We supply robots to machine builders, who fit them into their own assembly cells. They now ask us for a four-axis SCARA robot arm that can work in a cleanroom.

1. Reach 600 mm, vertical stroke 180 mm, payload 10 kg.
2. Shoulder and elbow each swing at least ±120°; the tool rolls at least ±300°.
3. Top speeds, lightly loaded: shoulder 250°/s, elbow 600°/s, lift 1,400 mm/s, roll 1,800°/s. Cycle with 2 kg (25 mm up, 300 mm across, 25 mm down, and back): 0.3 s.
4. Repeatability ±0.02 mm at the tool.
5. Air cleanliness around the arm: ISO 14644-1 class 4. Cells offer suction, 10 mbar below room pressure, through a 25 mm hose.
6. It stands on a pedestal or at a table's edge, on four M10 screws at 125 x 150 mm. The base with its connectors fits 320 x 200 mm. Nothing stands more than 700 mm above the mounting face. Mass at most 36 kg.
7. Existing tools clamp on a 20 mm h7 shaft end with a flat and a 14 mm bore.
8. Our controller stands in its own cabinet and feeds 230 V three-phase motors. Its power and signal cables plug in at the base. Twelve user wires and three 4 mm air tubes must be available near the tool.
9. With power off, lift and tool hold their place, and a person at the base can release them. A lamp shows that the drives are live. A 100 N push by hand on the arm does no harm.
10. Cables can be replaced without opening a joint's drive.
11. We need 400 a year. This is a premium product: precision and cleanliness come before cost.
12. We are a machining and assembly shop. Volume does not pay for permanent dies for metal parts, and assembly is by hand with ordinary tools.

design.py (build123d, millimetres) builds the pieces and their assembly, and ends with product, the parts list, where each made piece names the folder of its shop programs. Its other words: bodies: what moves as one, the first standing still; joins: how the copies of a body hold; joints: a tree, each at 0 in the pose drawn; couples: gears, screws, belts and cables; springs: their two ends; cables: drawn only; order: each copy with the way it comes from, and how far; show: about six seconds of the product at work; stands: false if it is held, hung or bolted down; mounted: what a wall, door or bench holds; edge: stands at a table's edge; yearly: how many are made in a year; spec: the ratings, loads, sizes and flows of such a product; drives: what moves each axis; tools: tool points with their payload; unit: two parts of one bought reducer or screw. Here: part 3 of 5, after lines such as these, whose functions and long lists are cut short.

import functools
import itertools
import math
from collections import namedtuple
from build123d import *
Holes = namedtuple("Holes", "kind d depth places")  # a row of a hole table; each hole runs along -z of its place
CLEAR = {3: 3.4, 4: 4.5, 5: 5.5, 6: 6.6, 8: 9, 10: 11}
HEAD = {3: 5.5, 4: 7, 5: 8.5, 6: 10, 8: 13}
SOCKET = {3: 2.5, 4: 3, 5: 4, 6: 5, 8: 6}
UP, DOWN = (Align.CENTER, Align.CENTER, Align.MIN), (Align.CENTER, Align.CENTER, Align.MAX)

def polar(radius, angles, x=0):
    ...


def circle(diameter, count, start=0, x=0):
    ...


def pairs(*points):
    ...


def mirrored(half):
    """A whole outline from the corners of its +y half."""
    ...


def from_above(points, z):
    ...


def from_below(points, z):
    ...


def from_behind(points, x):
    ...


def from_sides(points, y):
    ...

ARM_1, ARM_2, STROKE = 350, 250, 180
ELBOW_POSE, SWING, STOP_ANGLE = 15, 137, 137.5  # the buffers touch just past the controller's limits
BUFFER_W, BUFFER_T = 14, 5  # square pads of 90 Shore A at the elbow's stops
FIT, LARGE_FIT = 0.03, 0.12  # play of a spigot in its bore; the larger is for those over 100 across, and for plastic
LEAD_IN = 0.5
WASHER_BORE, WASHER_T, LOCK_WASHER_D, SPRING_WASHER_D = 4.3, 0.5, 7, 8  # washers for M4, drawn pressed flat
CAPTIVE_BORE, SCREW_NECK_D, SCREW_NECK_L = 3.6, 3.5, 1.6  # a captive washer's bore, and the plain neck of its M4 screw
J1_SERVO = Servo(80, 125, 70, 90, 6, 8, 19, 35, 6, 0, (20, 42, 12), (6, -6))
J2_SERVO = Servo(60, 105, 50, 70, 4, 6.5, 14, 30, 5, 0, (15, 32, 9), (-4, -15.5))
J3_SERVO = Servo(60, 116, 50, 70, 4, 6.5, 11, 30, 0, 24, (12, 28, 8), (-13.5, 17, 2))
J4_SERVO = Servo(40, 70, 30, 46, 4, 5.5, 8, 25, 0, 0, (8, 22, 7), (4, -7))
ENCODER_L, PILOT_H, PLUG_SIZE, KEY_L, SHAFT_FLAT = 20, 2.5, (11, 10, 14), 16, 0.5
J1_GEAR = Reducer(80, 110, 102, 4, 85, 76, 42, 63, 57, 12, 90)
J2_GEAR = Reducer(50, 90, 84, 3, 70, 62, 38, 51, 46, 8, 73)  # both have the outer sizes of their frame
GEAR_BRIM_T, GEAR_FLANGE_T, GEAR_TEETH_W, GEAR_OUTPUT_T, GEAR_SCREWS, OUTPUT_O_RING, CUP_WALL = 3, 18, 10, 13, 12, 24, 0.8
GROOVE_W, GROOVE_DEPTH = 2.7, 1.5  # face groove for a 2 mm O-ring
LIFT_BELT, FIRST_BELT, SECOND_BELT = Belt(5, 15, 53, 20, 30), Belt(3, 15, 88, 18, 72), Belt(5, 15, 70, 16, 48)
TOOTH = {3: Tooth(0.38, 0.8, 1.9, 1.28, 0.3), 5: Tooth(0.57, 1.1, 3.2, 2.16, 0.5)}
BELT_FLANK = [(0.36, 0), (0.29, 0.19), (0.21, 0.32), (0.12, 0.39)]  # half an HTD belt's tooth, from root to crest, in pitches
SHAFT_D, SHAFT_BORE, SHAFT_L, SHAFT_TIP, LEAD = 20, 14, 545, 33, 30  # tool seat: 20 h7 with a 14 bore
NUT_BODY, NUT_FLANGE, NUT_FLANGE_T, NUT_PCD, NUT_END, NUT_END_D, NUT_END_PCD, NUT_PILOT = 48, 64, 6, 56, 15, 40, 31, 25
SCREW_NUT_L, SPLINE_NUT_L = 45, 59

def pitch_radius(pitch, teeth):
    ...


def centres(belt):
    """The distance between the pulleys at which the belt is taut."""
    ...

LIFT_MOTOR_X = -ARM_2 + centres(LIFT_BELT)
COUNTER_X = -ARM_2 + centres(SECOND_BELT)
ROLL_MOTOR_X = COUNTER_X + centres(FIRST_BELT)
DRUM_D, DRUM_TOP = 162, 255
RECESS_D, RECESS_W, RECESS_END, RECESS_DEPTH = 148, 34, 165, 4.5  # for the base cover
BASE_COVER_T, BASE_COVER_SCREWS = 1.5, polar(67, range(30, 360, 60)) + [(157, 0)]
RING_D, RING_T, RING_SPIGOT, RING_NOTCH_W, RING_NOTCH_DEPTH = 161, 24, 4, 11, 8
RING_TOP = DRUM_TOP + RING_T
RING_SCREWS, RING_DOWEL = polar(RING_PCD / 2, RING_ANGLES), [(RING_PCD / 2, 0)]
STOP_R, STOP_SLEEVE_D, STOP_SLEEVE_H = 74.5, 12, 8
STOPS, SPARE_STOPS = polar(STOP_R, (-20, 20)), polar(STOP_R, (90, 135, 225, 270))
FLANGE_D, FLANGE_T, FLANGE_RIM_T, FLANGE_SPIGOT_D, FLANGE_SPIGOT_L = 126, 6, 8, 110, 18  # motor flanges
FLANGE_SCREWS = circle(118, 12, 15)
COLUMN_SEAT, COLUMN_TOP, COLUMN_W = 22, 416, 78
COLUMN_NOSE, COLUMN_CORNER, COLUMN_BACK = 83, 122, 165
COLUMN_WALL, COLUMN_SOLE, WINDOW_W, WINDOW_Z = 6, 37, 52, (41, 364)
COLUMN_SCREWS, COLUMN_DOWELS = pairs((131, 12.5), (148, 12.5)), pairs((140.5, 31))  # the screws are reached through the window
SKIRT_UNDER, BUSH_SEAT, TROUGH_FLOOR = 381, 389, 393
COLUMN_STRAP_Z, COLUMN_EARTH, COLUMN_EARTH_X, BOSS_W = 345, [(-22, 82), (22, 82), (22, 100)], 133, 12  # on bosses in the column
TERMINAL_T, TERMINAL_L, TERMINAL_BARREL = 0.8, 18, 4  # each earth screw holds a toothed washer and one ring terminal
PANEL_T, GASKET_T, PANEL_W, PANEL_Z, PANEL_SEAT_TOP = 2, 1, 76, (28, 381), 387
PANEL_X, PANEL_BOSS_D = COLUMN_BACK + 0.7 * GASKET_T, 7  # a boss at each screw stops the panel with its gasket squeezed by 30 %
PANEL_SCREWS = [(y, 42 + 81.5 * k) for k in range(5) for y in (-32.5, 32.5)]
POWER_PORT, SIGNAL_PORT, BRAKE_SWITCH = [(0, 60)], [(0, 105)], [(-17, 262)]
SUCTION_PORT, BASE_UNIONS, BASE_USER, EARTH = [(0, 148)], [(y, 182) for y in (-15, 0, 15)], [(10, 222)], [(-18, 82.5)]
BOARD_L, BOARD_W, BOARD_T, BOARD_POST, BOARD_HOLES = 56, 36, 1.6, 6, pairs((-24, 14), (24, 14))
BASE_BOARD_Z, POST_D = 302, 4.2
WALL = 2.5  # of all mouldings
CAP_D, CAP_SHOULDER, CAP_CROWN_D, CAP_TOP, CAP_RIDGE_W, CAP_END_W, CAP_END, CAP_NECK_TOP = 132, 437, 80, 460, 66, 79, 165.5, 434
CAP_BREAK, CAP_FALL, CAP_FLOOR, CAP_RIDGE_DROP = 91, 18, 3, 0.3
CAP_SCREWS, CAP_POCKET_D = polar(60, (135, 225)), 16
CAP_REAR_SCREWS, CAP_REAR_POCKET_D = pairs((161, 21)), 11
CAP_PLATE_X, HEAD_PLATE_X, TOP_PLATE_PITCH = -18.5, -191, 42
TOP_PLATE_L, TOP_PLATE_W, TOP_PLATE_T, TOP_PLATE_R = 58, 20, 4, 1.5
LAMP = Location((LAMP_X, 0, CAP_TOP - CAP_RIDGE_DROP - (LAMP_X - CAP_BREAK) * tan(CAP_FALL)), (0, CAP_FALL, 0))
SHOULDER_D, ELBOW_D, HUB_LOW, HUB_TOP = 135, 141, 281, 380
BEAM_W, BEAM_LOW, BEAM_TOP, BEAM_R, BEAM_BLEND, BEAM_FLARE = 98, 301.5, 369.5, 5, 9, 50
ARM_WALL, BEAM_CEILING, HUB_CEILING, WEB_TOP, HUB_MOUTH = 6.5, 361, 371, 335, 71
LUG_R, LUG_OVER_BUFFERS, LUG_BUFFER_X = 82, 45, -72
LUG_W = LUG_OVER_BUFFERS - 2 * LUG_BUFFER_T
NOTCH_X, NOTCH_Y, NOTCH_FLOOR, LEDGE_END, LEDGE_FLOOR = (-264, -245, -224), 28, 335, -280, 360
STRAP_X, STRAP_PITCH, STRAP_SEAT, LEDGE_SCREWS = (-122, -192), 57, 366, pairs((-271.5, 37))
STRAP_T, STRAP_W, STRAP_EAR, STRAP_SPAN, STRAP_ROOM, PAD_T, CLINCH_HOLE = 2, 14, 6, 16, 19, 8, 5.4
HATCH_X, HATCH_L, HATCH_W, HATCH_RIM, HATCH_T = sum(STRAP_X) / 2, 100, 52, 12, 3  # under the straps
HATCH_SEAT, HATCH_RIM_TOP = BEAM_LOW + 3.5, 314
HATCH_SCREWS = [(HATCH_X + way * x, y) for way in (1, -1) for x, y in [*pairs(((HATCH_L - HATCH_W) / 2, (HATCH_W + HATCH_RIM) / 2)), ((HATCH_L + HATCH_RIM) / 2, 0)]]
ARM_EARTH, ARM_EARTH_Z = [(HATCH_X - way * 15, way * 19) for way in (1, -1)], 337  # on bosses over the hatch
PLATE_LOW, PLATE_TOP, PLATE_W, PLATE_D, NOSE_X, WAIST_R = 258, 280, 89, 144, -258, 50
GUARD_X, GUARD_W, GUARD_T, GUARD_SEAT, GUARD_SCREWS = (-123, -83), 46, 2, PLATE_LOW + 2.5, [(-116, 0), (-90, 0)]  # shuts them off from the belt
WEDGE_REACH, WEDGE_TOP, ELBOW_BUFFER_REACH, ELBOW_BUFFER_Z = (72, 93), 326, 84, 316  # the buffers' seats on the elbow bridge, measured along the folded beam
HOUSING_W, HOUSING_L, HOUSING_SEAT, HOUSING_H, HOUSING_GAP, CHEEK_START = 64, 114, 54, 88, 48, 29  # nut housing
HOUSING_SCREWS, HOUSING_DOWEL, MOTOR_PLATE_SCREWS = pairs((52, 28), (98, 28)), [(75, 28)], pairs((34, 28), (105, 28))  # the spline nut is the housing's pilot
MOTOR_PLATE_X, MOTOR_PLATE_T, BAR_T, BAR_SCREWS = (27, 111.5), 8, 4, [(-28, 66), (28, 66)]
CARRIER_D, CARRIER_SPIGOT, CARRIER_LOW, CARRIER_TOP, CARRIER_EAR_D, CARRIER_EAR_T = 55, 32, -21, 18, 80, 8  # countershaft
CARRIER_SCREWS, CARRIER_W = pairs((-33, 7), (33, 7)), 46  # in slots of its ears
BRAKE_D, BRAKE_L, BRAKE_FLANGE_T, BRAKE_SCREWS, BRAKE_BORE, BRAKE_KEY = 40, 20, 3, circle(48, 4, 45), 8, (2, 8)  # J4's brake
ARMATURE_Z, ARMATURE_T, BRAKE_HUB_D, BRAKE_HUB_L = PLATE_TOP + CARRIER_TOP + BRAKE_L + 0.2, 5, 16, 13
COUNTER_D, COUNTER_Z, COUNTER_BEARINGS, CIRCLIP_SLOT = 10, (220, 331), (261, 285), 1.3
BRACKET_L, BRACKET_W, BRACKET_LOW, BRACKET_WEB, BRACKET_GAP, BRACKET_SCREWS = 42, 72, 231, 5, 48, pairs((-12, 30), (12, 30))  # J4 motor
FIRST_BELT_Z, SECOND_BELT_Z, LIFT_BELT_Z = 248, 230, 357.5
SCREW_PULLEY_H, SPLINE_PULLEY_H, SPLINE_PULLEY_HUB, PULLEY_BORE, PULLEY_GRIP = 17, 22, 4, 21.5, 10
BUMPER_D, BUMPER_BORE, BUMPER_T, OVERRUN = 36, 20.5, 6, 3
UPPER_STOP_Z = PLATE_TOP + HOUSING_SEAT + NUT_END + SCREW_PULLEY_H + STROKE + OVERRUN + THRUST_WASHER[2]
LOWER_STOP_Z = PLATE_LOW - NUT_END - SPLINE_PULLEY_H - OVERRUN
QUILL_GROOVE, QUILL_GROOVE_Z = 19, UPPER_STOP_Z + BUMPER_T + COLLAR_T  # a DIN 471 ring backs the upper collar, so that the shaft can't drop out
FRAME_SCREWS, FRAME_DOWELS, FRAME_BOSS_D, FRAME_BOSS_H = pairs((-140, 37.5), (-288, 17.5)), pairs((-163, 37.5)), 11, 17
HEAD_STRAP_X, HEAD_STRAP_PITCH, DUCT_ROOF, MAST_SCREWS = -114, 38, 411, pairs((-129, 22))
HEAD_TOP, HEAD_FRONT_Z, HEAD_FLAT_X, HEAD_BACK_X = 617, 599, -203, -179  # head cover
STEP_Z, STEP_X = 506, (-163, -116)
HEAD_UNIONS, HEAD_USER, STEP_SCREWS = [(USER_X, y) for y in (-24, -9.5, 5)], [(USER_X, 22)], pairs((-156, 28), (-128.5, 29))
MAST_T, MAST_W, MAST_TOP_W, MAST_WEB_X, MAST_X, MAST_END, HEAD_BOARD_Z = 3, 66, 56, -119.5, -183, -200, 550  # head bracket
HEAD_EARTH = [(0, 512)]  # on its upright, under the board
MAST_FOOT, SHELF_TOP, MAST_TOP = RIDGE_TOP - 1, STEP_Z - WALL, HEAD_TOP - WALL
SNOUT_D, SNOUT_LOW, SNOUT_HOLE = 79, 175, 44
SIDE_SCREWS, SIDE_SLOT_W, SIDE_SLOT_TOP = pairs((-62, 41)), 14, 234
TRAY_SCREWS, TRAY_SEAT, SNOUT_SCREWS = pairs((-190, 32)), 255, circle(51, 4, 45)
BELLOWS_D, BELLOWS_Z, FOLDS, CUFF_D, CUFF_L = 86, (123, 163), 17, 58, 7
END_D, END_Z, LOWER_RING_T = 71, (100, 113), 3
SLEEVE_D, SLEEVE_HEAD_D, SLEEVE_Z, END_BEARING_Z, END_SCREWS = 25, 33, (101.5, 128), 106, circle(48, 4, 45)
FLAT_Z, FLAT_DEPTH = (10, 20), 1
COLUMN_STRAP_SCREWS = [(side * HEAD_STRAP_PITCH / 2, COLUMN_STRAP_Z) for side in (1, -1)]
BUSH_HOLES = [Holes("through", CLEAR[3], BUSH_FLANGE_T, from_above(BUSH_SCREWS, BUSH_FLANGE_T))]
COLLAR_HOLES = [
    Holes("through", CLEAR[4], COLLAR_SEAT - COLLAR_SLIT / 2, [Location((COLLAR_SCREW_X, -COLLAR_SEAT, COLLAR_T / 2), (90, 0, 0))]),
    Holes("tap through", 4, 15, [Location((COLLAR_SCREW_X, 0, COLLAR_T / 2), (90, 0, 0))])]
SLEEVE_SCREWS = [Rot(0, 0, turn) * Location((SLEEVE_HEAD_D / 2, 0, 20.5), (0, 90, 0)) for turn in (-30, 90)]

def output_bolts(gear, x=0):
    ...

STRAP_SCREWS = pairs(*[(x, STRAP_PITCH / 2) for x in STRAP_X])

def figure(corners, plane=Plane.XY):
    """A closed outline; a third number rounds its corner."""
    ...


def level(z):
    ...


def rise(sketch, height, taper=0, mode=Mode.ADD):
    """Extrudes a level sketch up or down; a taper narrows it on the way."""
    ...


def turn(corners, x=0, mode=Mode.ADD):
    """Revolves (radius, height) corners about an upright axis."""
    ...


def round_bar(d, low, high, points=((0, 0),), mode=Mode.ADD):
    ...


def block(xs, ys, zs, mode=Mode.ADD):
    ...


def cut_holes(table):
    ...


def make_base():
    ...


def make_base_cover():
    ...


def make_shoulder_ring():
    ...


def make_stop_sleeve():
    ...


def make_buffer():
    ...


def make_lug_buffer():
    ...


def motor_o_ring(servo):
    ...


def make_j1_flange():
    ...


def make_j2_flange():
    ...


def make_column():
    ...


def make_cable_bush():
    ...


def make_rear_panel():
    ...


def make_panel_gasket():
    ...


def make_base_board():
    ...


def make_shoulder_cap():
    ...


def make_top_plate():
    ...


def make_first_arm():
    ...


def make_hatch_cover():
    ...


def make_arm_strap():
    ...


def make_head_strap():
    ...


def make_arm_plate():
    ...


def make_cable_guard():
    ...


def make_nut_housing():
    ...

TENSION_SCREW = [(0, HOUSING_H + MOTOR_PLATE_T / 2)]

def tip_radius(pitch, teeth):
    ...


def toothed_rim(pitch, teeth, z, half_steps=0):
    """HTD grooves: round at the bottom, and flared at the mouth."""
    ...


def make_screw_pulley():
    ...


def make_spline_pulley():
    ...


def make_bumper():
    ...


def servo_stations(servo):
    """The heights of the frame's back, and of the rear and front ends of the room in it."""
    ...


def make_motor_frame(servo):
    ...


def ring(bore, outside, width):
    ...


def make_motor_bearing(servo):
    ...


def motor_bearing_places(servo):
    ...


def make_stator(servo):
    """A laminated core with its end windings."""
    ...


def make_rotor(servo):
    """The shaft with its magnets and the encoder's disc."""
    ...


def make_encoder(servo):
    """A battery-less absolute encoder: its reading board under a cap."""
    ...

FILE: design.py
def make_motor_brake(servo):
    """The coil, armature and pressure plate round the rotor's friction disc."""
    low = servo_stations(servo)[1]
    bore, disc, rim, top = servo.bearing[0] / 2 + 3, 0.35 * servo.frame + 0.5, 0.42 * servo.frame, low + servo.brake
    with BuildPart() as brake:
        turn([(bore, low), (rim, low), (rim, top), (bore, top), (bore, top - 2.9), (disc, top - 2.9), (disc, top - 6.1), (bore, top - 6.1)])
    return brake.part


@functools.cache
def make_motor_plug():
    """A keyed plug on its socket; the lead leaves along z."""
    out, width, length = PLUG_SIZE
    with BuildPart() as plug:
        block((0, 3), (1 - width / 2, width / 2 - 1), (1 - length / 2, length / 2 - 1))
        block((3, out), (-width / 2, width / 2), (-length / 2, length / 2))
        chamfer(plug.faces().sort_by(Axis.X)[-1].edges(), 1)
    return plug.part


def plug_places(servo):
    back = servo_stations(servo)[0]
    return [Pos(servo.frame / 2, y, back + z) for y, z in zip(servo.sockets, (10, -10, 10))]


@functools.cache
def make_key(width, length):
    """DIN 6885 A; it lies along z and stands out toward +x."""
    with BuildPart() as key:
        with BuildSketch(Plane.YZ):
            SlotOverall(length, width, rotation=90)
        extrude(amount=width)
    return key.part


def key_place(shaft, width, z):
    return Pos(shaft / 2 - 0.6 * width, 0, z)


def gear_teeth(gear):
    """The heights between which flexspline and circular spline mesh."""
    top = gear.height - GEAR_OUTPUT_T
    return top - GEAR_TEETH_W, top


def race(gear, play):
    """The vee in which the crossed rollers run."""
    middle, r = (GEAR_BRIM_T + GEAR_FLANGE_T) / 2, gear.body / 2 + play
    return [(r, middle - 3.5), (r - 3.5, middle), (r, middle + 3.5)]


def make_flexspline(gear):
    """A hat, whose brim is clamped under the bearing's outer ring."""
    wall, brim, rim, top = gear.cup / 2, gear.body / 2 + 1, (gear.flange - FIT) / 2, gear_teeth(gear)[1] - 1
    with BuildPart() as hat:
        turn([(wall - CUP_WALL, 0), (rim, 0), (rim, GEAR_BRIM_T), (brim, GEAR_BRIM_T), (brim, CUP_WALL), (wall, CUP_WALL), (wall, top), (wall - CUP_WALL, top)])
        round_bar(CLEAR[gear.screw], 0, GEAR_BRIM_T, circle(gear.pcd, GEAR_SCREWS), Mode.SUBTRACT)
    return hat.part


def make_output_bearing(gear):
    """The outer ring of the crossed roller bearing, with its rollers and seal."""
    bore, rim = gear.body / 2 + 0.05, (gear.flange - FIT) / 2
    with BuildPart() as bearing:
        turn([(bore, GEAR_BRIM_T), *race(gear, 0.05), (bore, GEAR_FLANGE_T), (rim, GEAR_FLANGE_T), (rim, GEAR_BRIM_T)])
        round_bar(CLEAR[gear.screw], 0, GEAR_FLANGE_T, circle(gear.pcd, GEAR_SCREWS), Mode.SUBTRACT)
    return bearing.part


def make_circular_spline(gear):
    """The toothed ring, on the bearing's inner ring."""
    (low, top), bore, rim = gear_teeth(gear), gear.cup / 2 + 0.1, gear.body / 2
    with BuildPart() as spline:
        turn([(bore + 1.5, GEAR_BRIM_T), (rim, GEAR_BRIM_T), *race(gear, 0), (rim, top), (bore, top), (bore, low), (bore + 1.5, low)])
    return spline.part


def output_taps(gear):
    return [Holes("tap", 5, 10.5, from_above(output_bolts(gear), gear.height))]


def make_reducer_output(gear):
    """The cover on the circular spline, which keeps the grease in and carries the arm."""
    low, shoulder, rim, pilot = gear.height - GEAR_OUTPUT_T, gear.height - 8, gear.body / 2, (gear.output - FIT) / 2
    with BuildPart() as output:
        turn([(0, low), (rim, low), (rim, shoulder), (pilot, shoulder), (pilot, gear.height - LEAD_IN), (pilot - LEAD_IN, gear.height), (0, gear.height)])
        cut_holes(output_taps(gear))
        round_bar(4, gear.height - 6, gear.height, [(gear.bolt_pcd / 2, 0)], Mode.SUBTRACT)
    return output.part


def shaft_tip(servo):
    """The height of the motor shaft's end over the reducer's seat."""
    return servo.reach - FLANGE_SPIGOT_L - FLANGE_T


def make_wave_generator(gear, servo):
    """The cam with its thin bearing, bored and keyed for the motor's shaft."""
    tip, hub, rim, bore = shaft_tip(servo), servo.shaft / 2 + 6, gear.cup / 2 - CUP_WALL - 0.1, servo.shaft / 2
    low, (under, over) = tip - KEY_L - 5, gear_teeth(gear)
    with BuildPart() as cam:
        turn([(bore + LEAD_IN, low), (hub, low), (hub, under + 1), (rim, under + 1), (rim, over - 1), (5, over - 1), (5, tip + 4), (CLEAR[4] / 2, tip + 4),
              (CLEAR[4] / 2, tip), (bore, tip), (bore, low + LEAD_IN)])
        block((0, bore + 0.4 * servo.key + 0.3), (-servo.key / 2, servo.key / 2), (low, tip - 1), Mode.SUBTRACT)
    return cam.part


@functools.cache
def make_o_ring(bore):
    with BuildPart() as seal:
        Torus(bore / 2 + 1, 1)
    return seal.part


GROOVES_FROM, GROOVE_R, SPLINE_GROOVES = 100, 1.5, circle(SHAFT_D + 1, 4, 45)


def make_quill():
    """The hollow shaft of the ball screw spline: four straight grooves and a helical one."""
    rim, bore = SHAFT_D / 2 - 0.01, SHAFT_BORE / 2
    with BuildPart() as one_turn:
        with BuildLine() as helix:
            Helix(LEAD, LEAD, rim)
        with BuildSketch(Plane.XZ):
            Polygon((rim - 1, 0), (rim + 0.5, -2), (rim + 0.5, 2), align=None)
        sweep(path=helix.line, is_frenet=True)
    with BuildPart() as quill:
        turn([(bore + LEAD_IN, 0), (rim - LEAD_IN, 0), (rim, LEAD_IN), (rim, SHAFT_L - LEAD_IN), (rim - LEAD_IN, SHAFT_L), (bore, SHAFT_L), (bore, LEAD_IN)])
        for k in range(int((SHAFT_L - GROOVES_FROM - 40) / LEAD)):
            add(Location((0, 0, GROOVES_FROM + 20 + k * LEAD), (0, 0, 20)) * one_turn.part, mode=Mode.SUBTRACT)
        round_bar(2 * GROOVE_R, GROOVES_FROM, SHAFT_L, SPLINE_GROOVES, Mode.SUBTRACT)
        with Locations((0, 0, QUILL_GROOVE_Z - SHAFT_TIP)):
            add(ring(QUILL_GROOVE, SHAFT_D + 2, CIRCLIP_SLOT), mode=Mode.SUBTRACT)
        block((-SHAFT_D, SHAFT_D), (-SHAFT_D, FLAT_DEPTH - SHAFT_D / 2), FLAT_Z, Mode.SUBTRACT)
    return quill.part


BALL_PITCH_D, BALL_D = 37, 4.5


def ball_rows(length):
    return [Pos(0, 0, z) for z in (NUT_END - length + 6, -3)]


def cut_tracks(length):
    with Locations(*ball_rows(length)):
        Torus(BALL_PITCH_D / 2, BALL_D / 2 + 0.02, mode=Mode.SUBTRACT)


@functools.cache
def make_ball_row():
    with BuildPart() as row:
        Torus(BALL_PITCH_D / 2, BALL_D / 2)
    return row.part


def make_nut_outer_ring(length):
    """The outer ring of a nut's own support bearing."""
    low, bore, body, rim = NUT_END - length, BALL_PITCH_D / 2 + 0.7, (NUT_BODY - FIT) / 2, NUT_FLANGE / 2
    with BuildPart() as outer:
        turn([(bore, low), (bore, NUT_FLANGE_T), (rim, NUT_FLANGE_T), (rim, 0), (body, 0), (body, low + LEAD_IN), (body - LEAD_IN, low)])
        cut_tracks(length)
        round_bar(CLEAR[4], 0, NUT_FLANGE_T, circle(NUT_PCD, 6), Mode.SUBTRACT)
    return outer.part


NUT_TAPS = [Holes("tap", 4, 7.5, from_above(circle(NUT_END_PCD, 6), NUT_END))]


def make_nut(length, splines=()):
    low, bore, body = NUT_END - length, SHAFT_D / 2 + 0.02, BALL_PITCH_D / 2 - 0.7
    with BuildPart() as nut:
        turn([(bore, low), (body, low), (body, NUT_FLANGE_T + 0.5), (NUT_END_D / 2, NUT_FLANGE_T + 0.5), (NUT_END_D / 2, NUT_END), (NUT_PILOT / 2, NUT_END),
              (NUT_PILOT / 2, NUT_END - 2.5), (bore, NUT_END - 2.5)])
        cut_tracks(length)
        if splines:
            round_bar(2 * GROOVE_R - 0.06, low + 3, 3, splines)
        cut_holes(NUT_TAPS)
    return nut.part


Pulley = namedtuple("Pulley", "belt teeth bore hub hub_l screw flanged")  # without a hub, its set screws sit in the grooves
J3_PULLEY, J4_PULLEY = Pulley(LIFT_BELT, LIFT_BELT.small, J3_SERVO.shaft, 23, 6, 4, True), Pulley(FIRST_BELT, FIRST_BELT.small, J4_SERVO.shaft, 16, 5, 3, True)
LARGE_PULLEY, SMALL_PULLEY = Pulley(FIRST_BELT, FIRST_BELT.large, COUNTER_D, 0, 0, 4, False), Pulley(SECOND_BELT, SECOND_BELT.small, COUNTER_D, 0, 0, 4, True)


def pulley_face(pulley):
    return pulley.belt.width / 2 + 0.5

def make_pulley(pulley):
    """The middle of its teeth lies on z = 0, the hub above."""
    belt, face = pulley.belt, pulley_face(pulley)
    flange, top = 2 * tip_radius(belt.pitch, pulley.teeth) + 5, face + 1 + pulley.hub_l
    with BuildPart() as part:
        rise(toothed_rim(belt.pitch, pulley.teeth, -face, belt.teeth % 2), 2 * face)
        if pulley.flanged:
            round_bar(flange, -face - 1, -face)
            round_bar(flange, face, face + 1)
        if pulley.hub:
            round_bar(pulley.hub, face + 1, top)
        round_bar(pulley.bore, -face - 1, top, mode=Mode.SUBTRACT)
        cut_holes(pulley_taps(pulley))
    return part.part


def set_screw_place(pulley, angle, radius):
    return Rot(0, 0, angle) * Location((radius, 0, pulley_face(pulley) + 1 + pulley.hub_l / 2 if pulley.hub else 0), (0, 90, 0))


def pulley_taps(pulley):
    rim = pulley.hub / 2 or tip_radius(pulley.belt.pitch, pulley.teeth)
    return [Holes("tap through", pulley.screw, rim - pulley.bore / 2 + 0.5, [set_screw_place(pulley, angle, rim) for angle in (0, 90)])]


def set_screw_places(pulley):
    """One bears on the shaft's flat, the other on its round."""
    return [set_screw_place(pulley, angle, pulley.bore / 2 - sunk + 4) for angle, sunk in ((0, SHAFT_FLAT), (90, 0.01))]


def belt_point(belt, s, h):
    """The point s along half the loop, from behind the large pulley, and h outside the pitch line."""
    large, small, c = pitch_radius(belt.pitch, belt.large), pitch_radius(belt.pitch, belt.small), centres(belt)
    leaves = math.acos((large - small) / c)
    wrap, run = large * (math.pi - leaves), c * math.sin(leaves)
    along = min(max(s - wrap, 0), run) / run
    angle = math.pi - s / large if s < wrap else leaves - max(s - wrap - run, 0) / small
    radius = large + (small - large) * along + h
    return c * along + radius * math.cos(angle), radius * math.sin(angle)


def make_belt(belt):
    """The large pulley stands on the origin, the small one toward +x."""
    tooth, length = TOOTH[belt.pitch], belt.pitch * belt.teeth / 2
    flank = [(u * belt.pitch, h * belt.pitch - 0.06) for u, h in BELT_FLANK]
    form = [(-u, h) for u, h in flank] + flank[::-1]
    half = [belt_point(belt, k * belt.pitch + u, -tooth.land - h) for k in range(belt.teeth // 2 + 1) for u, h in form if 0 < k * belt.pitch + u < length]
    with BuildPart() as loop:
        with BuildSketch():
            add(belt_back(belt))
            add(figure(mirrored(half)), mode=Mode.SUBTRACT)
        extrude(amount=belt.width / 2, both=True)
    return loop.part


def belt_back(belt):
    large, small, c = (pitch_radius(belt.pitch, belt.large) + TOOTH[belt.pitch].back, pitch_radius(belt.pitch, belt.small) + TOOTH[belt.pitch].back, centres(belt))
    leaves = math.degrees(math.acos((large - small) / c))
    with BuildSketch() as back:
        add(figure(mirrored(polar(large, [leaves]) + polar(small, [leaves], c))))
        Circle(large)
        with Locations((c, 0)):
            Circle(small)
    return back.sketch


def make_brake_body():
    """The magnet holds the armature; the coil cancels its field and so lets go."""
    with BuildPart() as body:
        round_bar(CARRIER_D - 1, 0, BRAKE_FLANGE_T)
        block((-CARRIER_D, CARRIER_D), (-CARRIER_W / 2, CARRIER_W / 2), (0, BRAKE_FLANGE_T), Mode.INTERSECT)
        round_bar(BRAKE_D, 0, BRAKE_L)
        round_bar(14, 0, BRAKE_L, mode=Mode.SUBTRACT)
        round_bar(CLEAR[3], 0, BRAKE_FLANGE_T, BRAKE_SCREWS, Mode.SUBTRACT)
    return body.part


BRAKE_TAPS = [Holes("tap through", 3, (BRAKE_HUB_D - BRAKE_BORE) / 2 + 0.5, from_sides([(0, (ARMATURE_T + BRAKE_HUB_L) / 2)], BRAKE_HUB_D / 2)[:1])]


def make_brake_rotor():
    """The armature on its diaphragm spring and hub."""
    with BuildPart() as rotor:
        round_bar(BRAKE_D, 0, ARMATURE_T)
        round_bar(BRAKE_HUB_D, 0, BRAKE_HUB_L)
        round_bar(BRAKE_BORE, 0, BRAKE_HUB_L, mode=Mode.SUBTRACT)
        block((0, BRAKE_BORE / 2 + 1), (-BRAKE_KEY[0] / 2, BRAKE_KEY[0] / 2), (0, BRAKE_HUB_L), Mode.SUBTRACT)
        cut_holes(BRAKE_TAPS)
    return rotor.part


def make_circlip(groove, free_edge, gap):
    """DIN 471 or 472, 1.2 thick, from its groove's floor to its free edge."""
    with BuildPart() as clip:
        add(ring(min(groove, free_edge), max(groove, free_edge), 1.2))
        block((-gap / 2, gap / 2), (-groove, 0), (0, 1.2), Mode.SUBTRACT)
    return clip.part


# ================================================================ bought fittings
BELLOWS_WALL, BELLOWS_BORE, BAND_W = 0.5, 61, 4


def make_bellows():
    low, top = BELLOWS_Z
    step, cuff = (top - low - BELLOWS_WALL) / FOLDS, CUFF_D / 2
    outside = [corner for k in range(FOLDS) for corner in ((BELLOWS_D / 2, (k + 0.5) * step), (BELLOWS_D / 2, (k + 0.5) * step + BELLOWS_WALL), (BELLOWS_BORE / 2 + 3, (k + 1) * step + BELLOWS_WALL / 2))][:-1]
    inside = [corner for k in range(FOLDS) for corner in ((BELLOWS_D / 2 - 3, (k + 0.5) * step + BELLOWS_WALL / 2), (BELLOWS_BORE / 2, (k + 1) * step), (BELLOWS_BORE / 2, (k + 1) * step + BELLOWS_WALL))][:-2]
    height = top - low
    with BuildPart() as bellows:
        turn([(cuff, -CUFF_L), (cuff + 0.8, -CUFF_L), (cuff + 0.8, 0), *outside, (cuff + 0.8, height), (cuff + 0.8, height + CUFF_L), (cuff, height + CUFF_L), (cuff, height - BELLOWS_WALL),
              *inside[::-1], (cuff, BELLOWS_WALL)])
    return bellows.part


def make_cuff_band():
    return ring(CUFF_D + 1.4, CUFF_D + 2.4, BAND_W)


Fitting = namedtuple("Fitting", "head reach thread pitch depth bore flats nut_t")  # through a panel, with a nut behind it
MAIN_SOCKET, USER_SOCKET = Fitting(34, 33, 27, 1.5, 20, 0, 32, 5), Fitting(15, 10, 12, 1, 14, 0, 15, 3)
SUCTION_UNION, AIR_UNION = Fitting(31, 28, 27, 1.5, 12, 20, 32, 5), Fitting(12, 9, 10, 1, 14, 4, 12, 3)
LAMP_BODY, TOGGLE = Fitting(18, 9, 16, 1, 16, 0, 19, 4), Fitting(10, 8, 6, 0.75, 16, 0, 9, 2)


@functools.cache
def make_fitting(fitting):
    rim, thread = fitting.head / 2, fitting.thread / 2
    with BuildPart() as body:
        turn([(0, -fitting.depth), (thread, -fitting.depth), (thread, 0), (rim, 0), (rim, 0.45 * fitting.reach), (0.88 * rim, 0.45 * fitting.reach), (0.88 * rim, 0.55 * fitting.reach),
              (rim, 0.55 * fitting.reach), (rim, fitting.reach, 0.1 * rim), (0, fitting.reach)])
        if fitting == SUCTION_UNION:  # its tail takes a 25 mm hose
            with Locations((0, 0, 0.2 * fitting.reach)):
                add(ring(25, fitting.head + 1, 0.6 * fitting.reach), mode=Mode.SUBTRACT)
                add(ring(26.5, fitting.head + 1, fitting.reach), mode=Mode.SUBTRACT)
        if fitting.bore:
            round_bar(fitting.bore, -fitting.depth, fitting.reach, mode=Mode.SUBTRACT)
        elif fitting in (MAIN_SOCKET, USER_SOCKET):  # the contacts lie in a keyed recess
            round_bar(0.65 * fitting.head, 0.6 * fitting.reach, fitting.reach, mode=Mode.SUBTRACT)
            block((0.27 * fitting.head, 0.34 * fitting.head), (-1, 1), (0.6 * fitting.reach, fitting.reach))
    return body.part


@functools.cache
def make_hex_nut(thread, flats, height):
    with BuildPart() as nut:
        with BuildSketch():
            RegularPolygon(flats / 2, 6, major_radius=False)
            Circle(thread / 2, mode=Mode.SUBTRACT)
        extrude(amount=height)
    return nut.part


def make_fitting_nut(fitting):
    return make_hex_nut(fitting.thread, fitting.flats, fitting.nut_t)


def make_lamp_lens():
    with BuildPart() as lens:
        turn([(0, 0), (7.5, 0), (7.5, 6, 1), (0, 6)])
    return lens.part


def make_toggle_lever():
    with BuildPart() as lever:
        turn([(0, 0), (2.2, 0), (1.6, 15), (0, 15)])
        with Locations((0, 0, 17.5)):
            Sphere(4)
    return lever.part


def make_blanking_plug(hole):
    stem, head = hole / 2 + 0.1, hole / 2 + 2.3
    with BuildPart() as plug:
        turn([(0, -4), (stem - 0.4, -4), (stem, -3), (stem, 0), (head, 0), (head, 3, 0.5), (0, 3)])
    return plug.part


def make_insert():
    with BuildPart() as insert:
        round_bar(4, -4, 0)
        round_bar(3, -4, 0, mode=Mode.SUBTRACT)
    return insert.part


@functools.cache
def make_clinch_nut():
    with BuildPart() as nut:
        round_bar(7.9, 0, 2)
        round_bar(CLINCH_HOLE, -0.9, 0)
        round_bar(4, -0.9, 2, mode=Mode.SUBTRACT)
    return nut.part


def make_strap_pad():
    """Presses the harness against the wall over the strap, and so takes its pull and twist."""
    with BuildPart() as pad:
        Box(STRAP_SPAN - 2 * STRAP_T, STRAP_W, PAD_T, align=UP)
    return pad.part


@functools.cache
def make_earth_terminal():
    with BuildPart() as terminal:
        round_bar(8.5, 0, TERMINAL_T)
        block((0, 9), (-2, 2), (0, TERMINAL_T))
        with Locations(Location((TERMINAL_L, 0, TERMINAL_BARREL / 2), (0, 90, 0))):
            Cylinder(TERMINAL_BARREL / 2, 10, align=DOWN)
        round_bar(4.3, 0, TERMINAL_T, mode=Mode.SUBTRACT)
    return terminal.part


@functools.cache
def make_dowel(d, length):
    with BuildPart() as dowel:
        round_bar(d, 0, length)
        chamfer(dowel.edges().filter_by(GeomType.CIRCLE), 0.1 * d)
    return dowel.part


CAP_HEAD, BUTTON_HEAD, PAN_HEAD, SUNK_HEAD, SET_SCREW = "ISO4762", "ISO7380", "ISO7045", "ISO10642", "ISO4026"


@functools.cache
def make_screw(standard, d, length):
    r, top = d / 2, {CAP_HEAD: d, BUTTON_HEAD: 0.55 * d, PAN_HEAD: 0.7 * d + 0.3}.get(standard, 0)
    head = {CAP_HEAD: [(r, 0), (HEAD[d] / 2, 0), (HEAD[d] / 2, 0.9 * d), (0.45 * HEAD[d], top)],
            BUTTON_HEAD: [(r, 0), (0.95 * d, 0), (0.95 * d, 0.15 * top), (0.75 * d, 0.65 * top), (0.4 * d, top)],
            PAN_HEAD: [(r, 0), (1.2 * d - 0.8, 0), (1.2 * d - 0.8, 0.45 * top), (0.55 * d, top)],
            SUNK_HEAD: [(r, -0.62 * d), (1.12 * d, 0)], SET_SCREW: [(r, 0)]}[standard]
    with BuildPart() as screw:
        turn([(0, -length), (0.38 * d, -length), (r, 0.12 * d - length), *head, (0, top)])
        with BuildSketch(level(top)):
            if standard == PAN_HEAD:
                Rectangle(d, 0.2 * d)
                Rectangle(0.2 * d, d)
            else:
                RegularPolygon((SOCKET[d] if standard == CAP_HEAD else 0.5 * d + 0.5 * (standard != SET_SCREW)) / 2, 6, major_radius=False)
        extrude(amount=-0.4 * d, mode=Mode.SUBTRACT)
    return screw.part


@functools.cache
def make_necked_screw(standard, d, length):
    """Its thread is rolled after the washer is put on, and rises over the washer's bore."""
    with BuildPart() as screw:
        add(make_screw(standard, d, length))
        turn([(SCREW_NECK_D / 2, -SCREW_NECK_L), (d / 2, -SCREW_NECK_L), (d / 2, 0), (SCREW_NECK_D / 2, 0)], mode=Mode.SUBTRACT)
    return screw.part


# ================================================================ where things stand
FLIP, HERE = Rot(180, 0, 0), Location()
SECOND = Location((-ARM_1, 0, 0), (0, 0, ELBOW_POSE))
QUILL = SECOND * Pos(-ARM_2, 0, 0)
J1_MOTOR, J1_SEAT = Pos(0, 0, RING_TOP - FLANGE_SPIGOT_L), Pos(0, 0, RING_TOP + FLANGE_T)
J2_MOTOR, J2_SEAT = SECOND * Location((0, 0, PLATE_TOP - FLANGE_SPIGOT_L), (0, 0, 180)), SECOND * Location((0, 0, PLATE_TOP + FLANGE_T), (0, 0, 180))
J2_OUTPUT = Pos(-ARM_1, 0, PLATE_TOP + FLANGE_T)
HOUSING, CARRIER, BRACKET = QUILL * Pos(0, 0, PLATE_TOP), SECOND * Pos(COUNTER_X, 0, PLATE_TOP), SECOND * Pos(ROLL_MOTOR_X, 0, BRACKET_LOW)
COUNTER, BRAKE = SECOND * Pos(COUNTER_X, 0, 0), CARRIER * Pos(0, 0, CARRIER_TOP)
ARMATURE = COUNTER * Pos(0, 0, ARMATURE_Z)
MOTOR_PLATE = HOUSING * Pos(0, 0, HOUSING_H)
J3_MOTOR, J4_MOTOR = MOTOR_PLATE * Location((centres(LIFT_BELT), 0, MOTOR_PLATE_T), (0, 180, 0)), BRACKET  # J3's plugs face the open front
SCREW_NUT, SPLINE_NUT = HOUSING * Pos(0, 0, HOUSING_SEAT), QUILL * Pos(0, 0, PLATE_LOW) * FLIP
PULLEY_PLACES = {"J3": SECOND * Location((LIFT_MOTOR_X, 0, LIFT_BELT_Z), (0, 0, 180)), "J4": SECOND * Pos(ROLL_MOTOR_X, 0, FIRST_BELT_Z) * FLIP,
                 "Large": COUNTER * Pos(0, 0, FIRST_BELT_Z), "Small": COUNTER * Pos(0, 0, SECOND_BELT_Z) * FLIP}
PULLEYS = {"J3": J3_PULLEY, "J4": J4_PULLEY, "Large": LARGE_PULLEY, "Small": SMALL_PULLEY}
STOP_PLACES = [QUILL * Pos(0, 0, UPPER_STOP_Z), QUILL * Pos(0, 0, LOWER_STOP_Z) * FLIP]
COLLARS = [place * Pos(0, 0, BUMPER_T) for place in STOP_PLACES]
SLEEVE = QUILL * Pos(0, 0, SLEEVE_Z[0])
CUFF_BANDS = [QUILL * Pos(0, 0, z) for z in (BELLOWS_Z[1] + CUFF_L - BAND_W, BELLOWS_Z[0] - CUFF_L)]
UPRIGHT = Plane.YZ.location
PANEL = Pos(PANEL_X, 0, 0) * UPRIGHT
BOARD_SPACING = PANEL_T + BOARD_POST
BASE_BOARD_X, HEAD_BOARD_X = PANEL_X + PANEL_T - BOARD_SPACING, MAST_X - BOARD_SPACING
BASE_BOARD = Plane((BASE_BOARD_X, 0, BASE_BOARD_Z), x_dir=(0, 0, 1), z_dir=(-1, 0, 0)).location
HEAD_BOARD = SECOND * Plane((HEAD_BOARD_X, 0, HEAD_BOARD_Z), x_dir=(0, 0, 1), z_dir=(-1, 0, 0)).location
TOP_PLATES = [Pos(CAP_PLATE_X, 0, CAP_TOP), SECOND * Pos(HEAD_PLATE_X, 0, HEAD_TOP)]
TOP_PLATE_SCREWS = pairs((0, TOP_PLATE_PITCH / 2))
BUSHES = [Pos(0, 0, BUSH_SEAT), SECOND * Pos(0, 0, BUSH_SEAT)]
ARM_STRAPS, HEAD_STRAP = [Location((x, 0, BEAM_CEILING), (0, 0, 90)) for x in STRAP_X], SECOND * Location((HEAD_STRAP_X, 0, DUCT_ROOF), (0, 0, 90))
COLUMN_STRAP = Plane((COLUMN_CORNER, 0, COLUMN_STRAP_Z), x_dir=(0, 1, 0), z_dir=(-1, 0, 0)).location
STRAPS = [*[(place, STRAP_PITCH) for place in ARM_STRAPS], (HEAD_STRAP, HEAD_STRAP_PITCH)]
STRAP_NUTS = [place * Pos(side * pitch / 2, 0, -STRAP_T) * FLIP for place, pitch in STRAPS for side in (1, -1)]
STRAP_PADS = [place * Pos(0, 0, -STRAP_ROOM) for place in (*ARM_STRAPS, HEAD_STRAP, COLUMN_STRAP)]
LUG_BUFFERS = from_sides([(LUG_BUFFER_X, HUB_LOW + LEAD_IN + BUFFER_W / 2)], LUG_W / 2)
BUFFERS = [SECOND * Rot(0, 0, side * STOP_ANGLE) * Location((ELBOW_BUFFER_REACH, side * (BEAM_W / 2 + BUFFER_T), ELBOW_BUFFER_Z), (90 * side, 0, 0)) for side in (1, -1)]
HATCH, GUARD = Pos(0, 0, HATCH_SEAT - HATCH_T), SECOND * Pos(0, 0, GUARD_SEAT - GUARD_T)
EARTHS = {  # the seats of the toothed washers, which are left bare; each terminal's barrel lies along x
    "Earth": [Plane((PANEL_X, y, z), x_dir=(0, 1, 0), z_dir=(-1, 0, 0)).location for y, z in EARTH],
    "Column earth": [Plane((COLUMN_EARTH_X, y, z), x_dir=(0, 0, way), z_dir=(1, 0, 0)).location for (y, z), way in zip(COLUMN_EARTH, (-1, -1, 1))],
    "Arm earth": [Plane((x, y, ARM_EARTH_Z), x_dir=(y, 0, 0), z_dir=(0, 0, -1)).location for x, y in ARM_EARTH],
    "Head earth": [SECOND * Plane((MAST_X - MAST_T, y, z), x_dir=(0, 1, 0), z_dir=(-1, 0, 0)).location for y, z in HEAD_EARTH]}


def on(frame, places):
    return [frame * place for place in places]


def nuts_behind(places, fitting, wall):
    return [place * Pos(0, 0, -wall - fitting.nut_t) for place in places]


FITTINGS = {  # what it is, where it stands, and the wall that it clamps
    "Power socket": (MAIN_SOCKET, on(PANEL, from_above(POWER_PORT, PANEL_T)), PANEL_T),
    "Signal socket": (MAIN_SOCKET, on(PANEL, from_above(SIGNAL_PORT, PANEL_T)), PANEL_T),
    "Suction union": (SUCTION_UNION, on(PANEL, from_above(SUCTION_PORT, PANEL_T)), PANEL_T),
    "Base union": (AIR_UNION, on(PANEL, from_above(BASE_UNIONS, PANEL_T)), PANEL_T),
    "Base user socket": (USER_SOCKET, on(PANEL, from_above(BASE_USER, PANEL_T)), PANEL_T),
    "Brake switch": (TOGGLE, on(PANEL, from_above(BRAKE_SWITCH, PANEL_T)), PANEL_T),
    "Lamp": (LAMP_BODY, [LAMP], WALL * math.cos(math.radians(CAP_FALL))),
    "Head union": (AIR_UNION, on(SECOND, from_above(HEAD_UNIONS, SHELF_TOP)), MAST_T),
    "Head user socket": (USER_SOCKET, on(SECOND, from_above(HEAD_USER, SHELF_TOP)), MAST_T)}


def motor_screws(frame, servo):
    return on(frame, from_below(circle(servo.pcd, 4, 45), -servo.flange))


def reducer_screws(seat, gear):
    return CAP_HEAD, gear.screw, 5 * gear.screw + 10, on(seat, from_above(circle(gear.pcd, GEAR_SCREWS), GEAR_FLANGE_T))


def over_terminals(name):
    return [place * Pos(0, 0, WASHER_T + TERMINAL_T) for place in EARTHS[name]]


# Screws go in with threadlocker, but for the earth screws; those through the ABS covers, which it would craze, have a nylon patch.
# The cap screws are class 12.9, but for the stainless ones in the rear panel, the lower cover and the end collar.
SCREWS = {  # standard, thread, length, places
    "Base cover screw": (BUTTON_HEAD, 4, 8, from_below(BASE_COVER_SCREWS, RECESS_DEPTH - BASE_COVER_T - WASHER_T)),
    "Ring screw": (CAP_HEAD, 6, 30, from_above(RING_SCREWS, RING_TOP - RING_NOTCH_DEPTH)),
    "Stop screw": (CAP_HEAD, 6, 20, from_above(STOPS, RING_TOP + STOP_SLEEVE_H)),
    "J1 motor screw": (CAP_HEAD, 6, 20, motor_screws(J1_MOTOR, J1_SERVO)),
    "J1 cam screw": (CAP_HEAD, 4, 12, [J1_SEAT * Pos(0, 0, shaft_tip(J1_SERVO) + 4)]),
    "J1 reducer screw": reducer_screws(J1_SEAT, J1_GEAR),
    "J1 flange screw": (CAP_HEAD, 4, 16, from_above(FLANGE_SCREWS, RING_TOP + FLANGE_RIM_T)),
    "J1 output screw": (CAP_HEAD, 5, 16, from_above(output_bolts(J1_GEAR), WEB_TOP)),
    "Column screw": (CAP_HEAD, 8, 30, from_above(COLUMN_SCREWS, COLUMN_SOLE)),
    "Column bush screw": (PAN_HEAD, 3, 8, on(BUSHES[0], BUSH_HOLES[0].places)),
    "Column strap screw": (CAP_HEAD, 5, 10, from_behind(COLUMN_STRAP_SCREWS, COLUMN_CORNER + STRAP_T)),
    "Column earth screw": (PAN_HEAD, 4, 8, over_terminals("Column earth")),
    "Panel screw": (CAP_HEAD, 4, 10, on(PANEL, from_above(PANEL_SCREWS, PANEL_T + WASHER_T))),
    "Earth screw": (PAN_HEAD, 4, 8, on(PANEL, from_above(EARTH, PANEL_T))),
    "Base board screw": (PAN_HEAD, 3, 8, on(BASE_BOARD, from_above(BOARD_HOLES, BOARD_T))),
    "Cap screw": (PAN_HEAD, 4, 12, from_above(CAP_SCREWS + CAP_REAR_SCREWS, COLUMN_TOP + CAP_FLOOR + WASHER_T)),
    "Cap plate screw": (SUNK_HEAD, 3, 8, on(TOP_PLATES[0], from_above(TOP_PLATE_SCREWS, TOP_PLATE_T - 0.04))),
    "Arm strap screw": (BUTTON_HEAD, 4, 10, from_above(STRAP_SCREWS, STRAP_SEAT)),
    "Ledge screw": (BUTTON_HEAD, 4, 6, from_above(LEDGE_SCREWS, LEDGE_FLOOR - 2.5)),  # they plug the holes for the user's brackets
    "Arm earth screw": (PAN_HEAD, 4, 8, over_terminals("Arm earth")),
    "Hatch screw": (SUNK_HEAD, 4, 10, on(HATCH, from_below(HATCH_SCREWS, 0.04))),
    "Guard screw": (SUNK_HEAD, 3, 8, on(GUARD, from_below(GUARD_SCREWS, 0.04))),
    "J2 output screw": (CAP_HEAD, 5, 20, from_above(output_bolts(J2_GEAR, -ARM_1), WEB_TOP)),
    "J2 motor screw": (CAP_HEAD, 4, 16, motor_screws(J2_MOTOR, J2_SERVO)),
    "J2 cam screw": (CAP_HEAD, 4, 12, [J2_SEAT * Pos(0, 0, shaft_tip(J2_SERVO) + 4)]),
    "J2 reducer screw": reducer_screws(J2_SEAT, J2_GEAR),
    "J2 flange screw": (CAP_HEAD, 4, 16, on(SECOND, from_above(FLANGE_SCREWS, PLATE_TOP + FLANGE_RIM_T))),
    "Housing screw": (CAP_HEAD, 4, 25, on(QUILL, from_below(HOUSING_SCREWS, PLATE_LOW + 6))),
    "Spline nut screw": (CAP_HEAD, 4, 35, on(SPLINE_NUT, from_above(circle(NUT_PCD, 6), NUT_FLANGE_T))),
    "Screw nut screw": (CAP_HEAD, 4, 16, on(SCREW_NUT, from_above(circle(NUT_PCD, 6), NUT_FLANGE_T))),
    "Spline pulley screw": (CAP_HEAD, 4, 16, on(SPLINE_NUT, from_above(circle(NUT_END_PCD, 6), NUT_END + PULLEY_GRIP))),
    "Screw pulley screw": (CAP_HEAD, 4, 16, on(SCREW_NUT, from_above(circle(NUT_END_PCD, 6), NUT_END + PULLEY_GRIP))),
    "Carrier screw": (CAP_HEAD, 4, 16, on(CARRIER, from_above(CARRIER_SCREWS, CARRIER_EAR_T))),
    "Brake screw": (CAP_HEAD, 3, 10, on(BRAKE, from_above(BRAKE_SCREWS, BRAKE_FLANGE_T))),
    "Brake set screw": (SET_SCREW, 3, 4, [ARMATURE * place * Pos(0, 0, -0.01) for place in BRAKE_TAPS[0].places]),
    "J4 motor screw": (CAP_HEAD, 4, 10, motor_screws(J4_MOTOR, J4_SERVO)),
    "Bracket screw": (CAP_HEAD, 5, 35, on(BRACKET, from_below(BRACKET_SCREWS, 0))),
    "J3 motor screw": (CAP_HEAD, 4, 12, motor_screws(J3_MOTOR, J3_SERVO)),
    "Motor plate screw": (CAP_HEAD, 4, 16, on(MOTOR_PLATE, from_above(MOTOR_PLATE_SCREWS, MOTOR_PLATE_T))),
    "Bar screw": (CAP_HEAD, 4, 12, on(HOUSING, from_behind(BAR_SCREWS, HOUSING_L + BAR_T))),
    "Tension screw": (CAP_HEAD, 4, 16, on(HOUSING, from_behind(TENSION_SCREW, HOUSING_L + BAR_T))),
    **{f"{name} set screw": (SET_SCREW, pulley.screw, 4, on(PULLEY_PLACES[name], set_screw_places(pulley))) for name, pulley in PULLEYS.items()},
    "Collar screw": (CAP_HEAD, 4, 12, [collar * COLLAR_HOLES[0].places[0] for collar in COLLARS]),
    "Sleeve set screw": (SET_SCREW, 4, 6, [SLEEVE * place * Pos(0, 0, (SHAFT_D - SLEEVE_HEAD_D) / 2 + 5.99) for place in SLEEVE_SCREWS]),
    "End screw": (CAP_HEAD, 3, 12, on(QUILL, from_below(END_SCREWS, END_Z[0] + 7))),
    "Snout screw": (CAP_HEAD, 3, 8, on(QUILL, from_above(SNOUT_SCREWS, SNOUT_LOW + WALL))),
    "Side screw": (CAP_HEAD, 4, 35, on(SECOND, from_below(SIDE_SCREWS, SIDE_SLOT_TOP - WASHER_T))),
    "Tray screw": (CAP_HEAD, 4, 12, on(SECOND, from_below(TRAY_SCREWS, TRAY_SEAT - WASHER_T))),
    "Bridge screw": (CAP_HEAD, 4, 25, on(SECOND, from_below(FRAME_SCREWS, PLATE_LOW + 6))),
    "Bridge bush screw": (PAN_HEAD, 3, 8, on(BUSHES[1], BUSH_HOLES[0].places)),
    "Head strap screw": (BUTTON_HEAD, 4, 10, on(SECOND, from_above(pairs((HEAD_STRAP_X, HEAD_STRAP_PITCH / 2)), MAST_FOOT))),
    "Mast screw": (CAP_HEAD, 4, 10, on(SECOND, from_above(MAST_SCREWS, MAST_FOOT + MAST_T + WASHER_T))),
    "Head earth screw": (PAN_HEAD, 4, 6, over_terminals("Head earth")),
    "Head board screw": (PAN_HEAD, 3, 6, on(HEAD_BOARD, from_above(BOARD_HOLES, BOARD_T))),
    "Step screw": (PAN_HEAD, 3, 6, on(SECOND, from_above(STEP_SCREWS, STEP_Z))),
    "Head plate screw": (SUNK_HEAD, 3, 10, on(TOP_PLATES[1], from_above(TOP_PLATE_SCREWS, TOP_PLATE_T - 0.04)))}
# Ribbed washers lock the screws that clamp only thin sheet. Curved ones follow the creep of the ABS covers; their screws are tightened until they lie flat
Washer = namedtuple("Washer", "kind d grams")
RIBBED, CURVED = Washer("ribbed conical lock washer", LOCK_WASHER_D, 0.11), Washer("curved spring washer", SPRING_WASHER_D, 0.16)
WASHERS = {  # each of these screws is bought with its washer captive under the head
    "Base cover screw": ("Base cover lock washer", RIBBED), "Panel screw": ("Panel lock washer", RIBBED), "Mast screw": ("Mast lock washer", RIBBED),
    "Cap screw": ("Cap spring washer", CURVED), "Side screw": ("Side spring washer", CURVED), "Tray screw": ("Tray spring washer", CURVED)}


def screws(name):
    *size, places = SCREWS[name]
    return [place * (make_necked_screw if name in WASHERS else make_screw)(*size) for place in places]


def washers(screw):
    return [place * Pos(0, 0, -WASHER_T) * ring(CAPTIVE_BORE, WASHERS[screw][1].d, WASHER_T) for place in SCREWS[screw][-1]]


def fittings(name):
    fitting, places, _ = FITTINGS[name]
    return [place * make_fitting(fitting) for place in places]


def fitting_nuts(name):
    fitting, places, wall = FITTINGS[name]
    return [place * make_fitting_nut(fitting) for place in nuts_behind(places, fitting, wall)]


def earth_washers(name):
    return [place * ring(WASHER_BORE, SPRING_WASHER_D, WASHER_T) for place in EARTHS[name]]


def earth_terminals(name):
    return [place * Pos(0, 0, WASHER_T) * make_earth_terminal() for place in EARTHS[name]]


if __name__ == "__main__":
    assembly = Compound(children=[
        HERE * make_base(),  # Base-1
        Pos(0, 0, RECESS_DEPTH - BASE_COVER_T) * make_base_cover(),  # Base cover-1
        *washers("Base cover screw"),  # Base cover lock washer
        *screws("Base cover screw"),  # Base cover screw
        Pos(*RING_DOWEL[0], DRUM_TOP - 7) * make_dowel(5, 12),  # Ring dowel-1
        Pos(0, 0, DRUM_TOP) * make_shoulder_ring(),  # Shoulder ring-1
        *screws("Ring screw"),  # Ring screw
        *[place * make_stop_sleeve() for place in from_above(STOPS, RING_TOP)],  # Stop sleeve
        *screws("Stop screw"),  # Stop screw
        Pos(0, 0, RING_TOP) * make_j1_flange(),  # J1 flange-1
        *screws("J1 flange screw"),  # J1 flange screw
        J1_MOTOR * make_motor_frame(J1_SERVO),  # J1 motor frame-1
        J1_MOTOR * make_stator(J1_SERVO),  # J1 stator-1
        J1_MOTOR * make_rotor(J1_SERVO),  # J1 rotor-1
        *[place * make_motor_bearing(J1_SERVO) for place in on(J1_MOTOR, motor_bearing_places(J1_SERVO))],  # J1 motor bearing
        J1_MOTOR * make_encoder(J1_SERVO),  # J1 encoder-1

        *[place * make_motor_plug() for place in on(J1_MOTOR, plug_places(J1_SERVO))],  # J1 plug
        *screws("J1 motor screw"),  # J1 motor screw
        J1_MOTOR * key_place(J1_SERVO.shaft, J1_SERVO.key, J1_SERVO.reach - 4 - KEY_L / 2) * make_key(J1_SERVO.key, KEY_L),  # J1 key-1
        J1_MOTOR * Pos(0, 0, GROOVE_DEPTH / 2) * make_o_ring(motor_o_ring(J1_SERVO)),  # J1 motor O-ring-1
        J1_SEAT * make_wave_generator(J1_GEAR, J1_SERVO),  # J1 wave generator-1
        *screws("J1 cam screw"),  # J1 cam screw
        J1_SEAT * Pos(0, 0, -GROOVE_DEPTH / 2) * make_o_ring(J1_GEAR.o_ring),  # J1 O-ring-1
        J1_SEAT * make_circular_spline(J1_GEAR),  # J1 circular spline-1
        J1_SEAT * make_output_bearing(J1_GEAR),  # J1 output bearing-1
        *screws("J1 reducer screw"),  # J1 reducer screw
        J1_SEAT * make_flexspline(J1_GEAR),  # J1 flexspline-1
        J1_SEAT * make_reducer_output(J1_GEAR),  # J1 output-1
        J1_SEAT * Pos(J1_GEAR.bolt_pcd / 2, 0, J1_GEAR.height - 6) * make_dowel(4, 10),  # J1 output dowel-1
        J1_SEAT * Pos(0, 0, J1_GEAR.height + GROOVE_DEPTH / 2) * make_o_ring(OUTPUT_O_RING),  # J1 output O-ring-1
        *screws("J1 output screw"),  # J1 output screw
        *[place * make_dowel(6, 20) for place in from_above(COLUMN_DOWELS, COLUMN_SEAT - 12)],  # Column dowel
        HERE * make_column(),  # Column-1
        *screws("Column screw"),  # Column screw
        *[place * make_cable_bush() for place in BUSHES],  # Cable bush
        *screws("Column bush screw"),  # Column bush screw
        COLUMN_STRAP * make_head_strap(),  # Column strap-1
        *screws("Column strap screw"),  # Column strap screw
        *earth_washers("Column earth"),  # Column earth washer
        *earth_terminals("Column earth"),  # Column earth terminal
        *screws("Column earth screw"),  # Column earth screw
        Pos(COLUMN_BACK - 0.15, 0, 0) * UPRIGHT * make_panel_gasket(),  # Panel gasket-1
        PANEL * make_rear_panel(),  # Rear panel-1
        *washers("Panel screw"),  # Panel lock washer
        *screws("Panel screw"),  # Panel screw
        *fittings("Power socket"),  # Power socket
        *fitting_nuts("Power socket"),  # Power socket nut
        *fittings("Signal socket"),  # Signal socket
        *fitting_nuts("Signal socket"),  # Signal socket nut
        *fittings("Suction union"),  # Suction union
        *fitting_nuts("Suction union"),  # Suction union nut
        *fittings("Base union"),  # Base union
        *fitting_nuts("Base union"),  # Base union nut
        *fittings("Base user socket"),  # Base user socket
        *fitting_nuts("Base user socket"),  # Base user socket nut
        *fittings("Brake switch"),  # Brake switch
        *fitting_nuts("Brake switch"),  # Brake switch nut
        PANEL * Pos(*BRAKE_SWITCH[0], PANEL_T + TOGGLE.reach) * make_toggle_lever(),  # Brake switch lever-1
        *screws("Earth screw"),  # Earth screw
        *earth_washers("Earth"),  # Earth washer
        *earth_terminals("Earth"),  # Earth terminal
        *[place * make_hex_nut(4, 7, 3.2) for place in over_terminals("Earth")],  # Earth nut
        *[place * ring(3, POST_D, BOARD_SPACING) for place in on(BASE_BOARD, from_above(BOARD_HOLES, -BOARD_SPACING))],  # Base standoff
        BASE_BOARD * make_base_board(),  # Base board-1
        *screws("Base board screw"),  # Base board screw
        HERE * make_shoulder_cap(),  # Shoulder cap-1
        *washers("Cap screw"),  # Cap spring washer
        *screws("Cap screw"),  # Cap screw
        *fittings("Lamp"),  # Lamp
        *fitting_nuts("Lamp"),  # Lamp nut
        LAMP * Pos(0, 0, LAMP_BODY.reach) * make_lamp_lens(),  # Lamp lens-1
        *[place * make_insert() for place in on(TOP_PLATES[0], from_above(TOP_PLATE_SCREWS, 0))],  # Cap insert
        *[place * make_top_plate() for place in TOP_PLATES],  # Top plate
        *screws("Cap plate screw"),  # Cap plate screw
        HERE * make_first_arm(),  # First arm-1
        *[place * make_lug_buffer() for place in LUG_BUFFERS],  # Lug buffer
        *[place * make_buffer() for place in BUFFERS],  # Buffer
        *earth_washers("Arm earth"),  # Arm earth washer
        *earth_terminals("Arm earth"),  # Arm earth terminal
        *screws("Arm earth screw"),  # Arm earth screw
        *[place * make_arm_strap() for place in ARM_STRAPS],  # Arm strap
        *[place * make_clinch_nut() for place in STRAP_NUTS],  # Strap nut
        *[place * make_strap_pad() for place in STRAP_PADS],  # Strap pad
        *screws("Arm strap screw"),  # Arm strap screw
        *screws("Ledge screw"),  # Ledge screw
        HATCH * make_hatch_cover(),  # Hatch cover-1
        *screws("Hatch screw"),  # Hatch screw
        SECOND * make_arm_plate(),  # Arm plate-1
        GUARD * make_cable_guard(),  # Cable guard-1
        *screws("Guard screw"),  # Guard screw
        SECOND * Location((0, 0, PLATE_TOP), (0, 0, 180)) * make_j2_flange(),  # J2 flange-1
        *screws("J2 flange screw"),  # J2 flange screw
        J2_MOTOR * make_motor_frame(J2_SERVO),  # J2 motor frame-1
        J2_MOTOR * make_stator(J2_SERVO),  # J2 stator-1
        J2_MOTOR * make_rotor(J2_SERVO),  # J2 rotor-1
        *[place * make_motor_bearing(J2_SERVO) for place in on(J2_MOTOR, motor_bearing_places(J2_SERVO))],  # J2 motor bearing
        J2_MOTOR * make_encoder(J2_SERVO),  # J2 encoder-1
        *[place * make_motor_plug() for place in on(J2_MOTOR, plug_places(J2_SERVO))],  # J2 plug
        *screws("J2 motor screw"),  # J2 motor screw
        J2_MOTOR * key_place(J2_SERVO.shaft, J2_SERVO.key, J2_SERVO.reach - 4 - KEY_L / 2) * make_key(J2_SERVO.key, KEY_L),  # J2 key-1
        J2_MOTOR * Pos(0, 0, GROOVE_DEPTH / 2) * make_o_ring(motor_o_ring(J2_SERVO)),  # J2 motor O-ring-1
        J2_SEAT * make_wave_generator(J2_GEAR, J2_SERVO),  # J2 wave generator-1
        *screws("J2 cam screw"),  # J2 cam screw
        J2_SEAT * Pos(0, 0, -GROOVE_DEPTH / 2) * make_o_ring(J2_GEAR.o_ring),  # J2 O-ring-1
        J2_OUTPUT * make_circular_spline(J2_GEAR),  # J2 circular spline-1
        J2_SEAT * make_output_bearing(J2_GEAR),  # J2 output bearing-1
        *screws("J2 reducer screw"),  # J2 reducer screw
        J2_SEAT * make_flexspline(J2_GEAR),  # J2 flexspline-1
        J2_OUTPUT * make_reducer_output(J2_GEAR),  # J2 output-1
        J2_OUTPUT * Pos(J2_GEAR.bolt_pcd / 2, 0, J2_GEAR.height - 6) * make_dowel(4, 10),  # J2 output dowel-1
        J2_OUTPUT * Pos(0, 0, J2_GEAR.height + GROOVE_DEPTH / 2) * make_o_ring(OUTPUT_O_RING),  # J2 output O-ring-1
        *screws("J2 output screw"),  # J2 output screw
        HOUSING * Pos(*HOUSING_DOWEL[0], -7) * make_dowel(4, 12),  # Housing dowel-1
        HOUSING * make_nut_housing(),  # Nut housing-1
        *screws("Housing screw"),  # Housing screw
        SPLINE_NUT * make_nut_outer_ring(SPLINE_NUT_L),  # Spline nut ring-1
        SPLINE_NUT * make_nut(SPLINE_NUT_L, SPLINE_GROOVES),  # Spline nut-1
        *[place * make_ball_row() for place in on(SPLINE_NUT, ball_rows(SPLINE_NUT_L))],  # Spline nut bearing
        *screws("Spline nut screw"),  # Spline nut screw
        SPLINE_NUT * Pos(0, 0, NUT_END) * make_spline_pulley(),  # Spline pulley-1
        *screws("Spline pulley screw"),  # Spline pulley screw
        SCREW_NUT * make_nut_outer_ring(SCREW_NUT_L),  # Screw nut ring-1
        SCREW_NUT * make_nut(SCREW_NUT_L),  # Screw nut-1
        *[place * make_ball_row() for place in on(SCREW_NUT, ball_rows(SCREW_NUT_L))],  # Screw nut bearing
        *screws("Screw nut screw"),  # Screw nut screw
        SCREW_NUT * Pos(0, 0, NUT_END) * make_screw_pulley(),  # Screw pulley-1
        *screws("Screw pulley screw"),  # Screw pulley screw
        QUILL * Pos(0, 0, SHAFT_TIP) * make_quill(),  # Quill-1
        QUILL * Pos(0, 0, SHAFT_TIP + SHAFT_L) * make_blanking_plug(SHAFT_BORE),  # Quill stopper-1
        *[place * make_bumper() for place in STOP_PLACES],  # Bumper
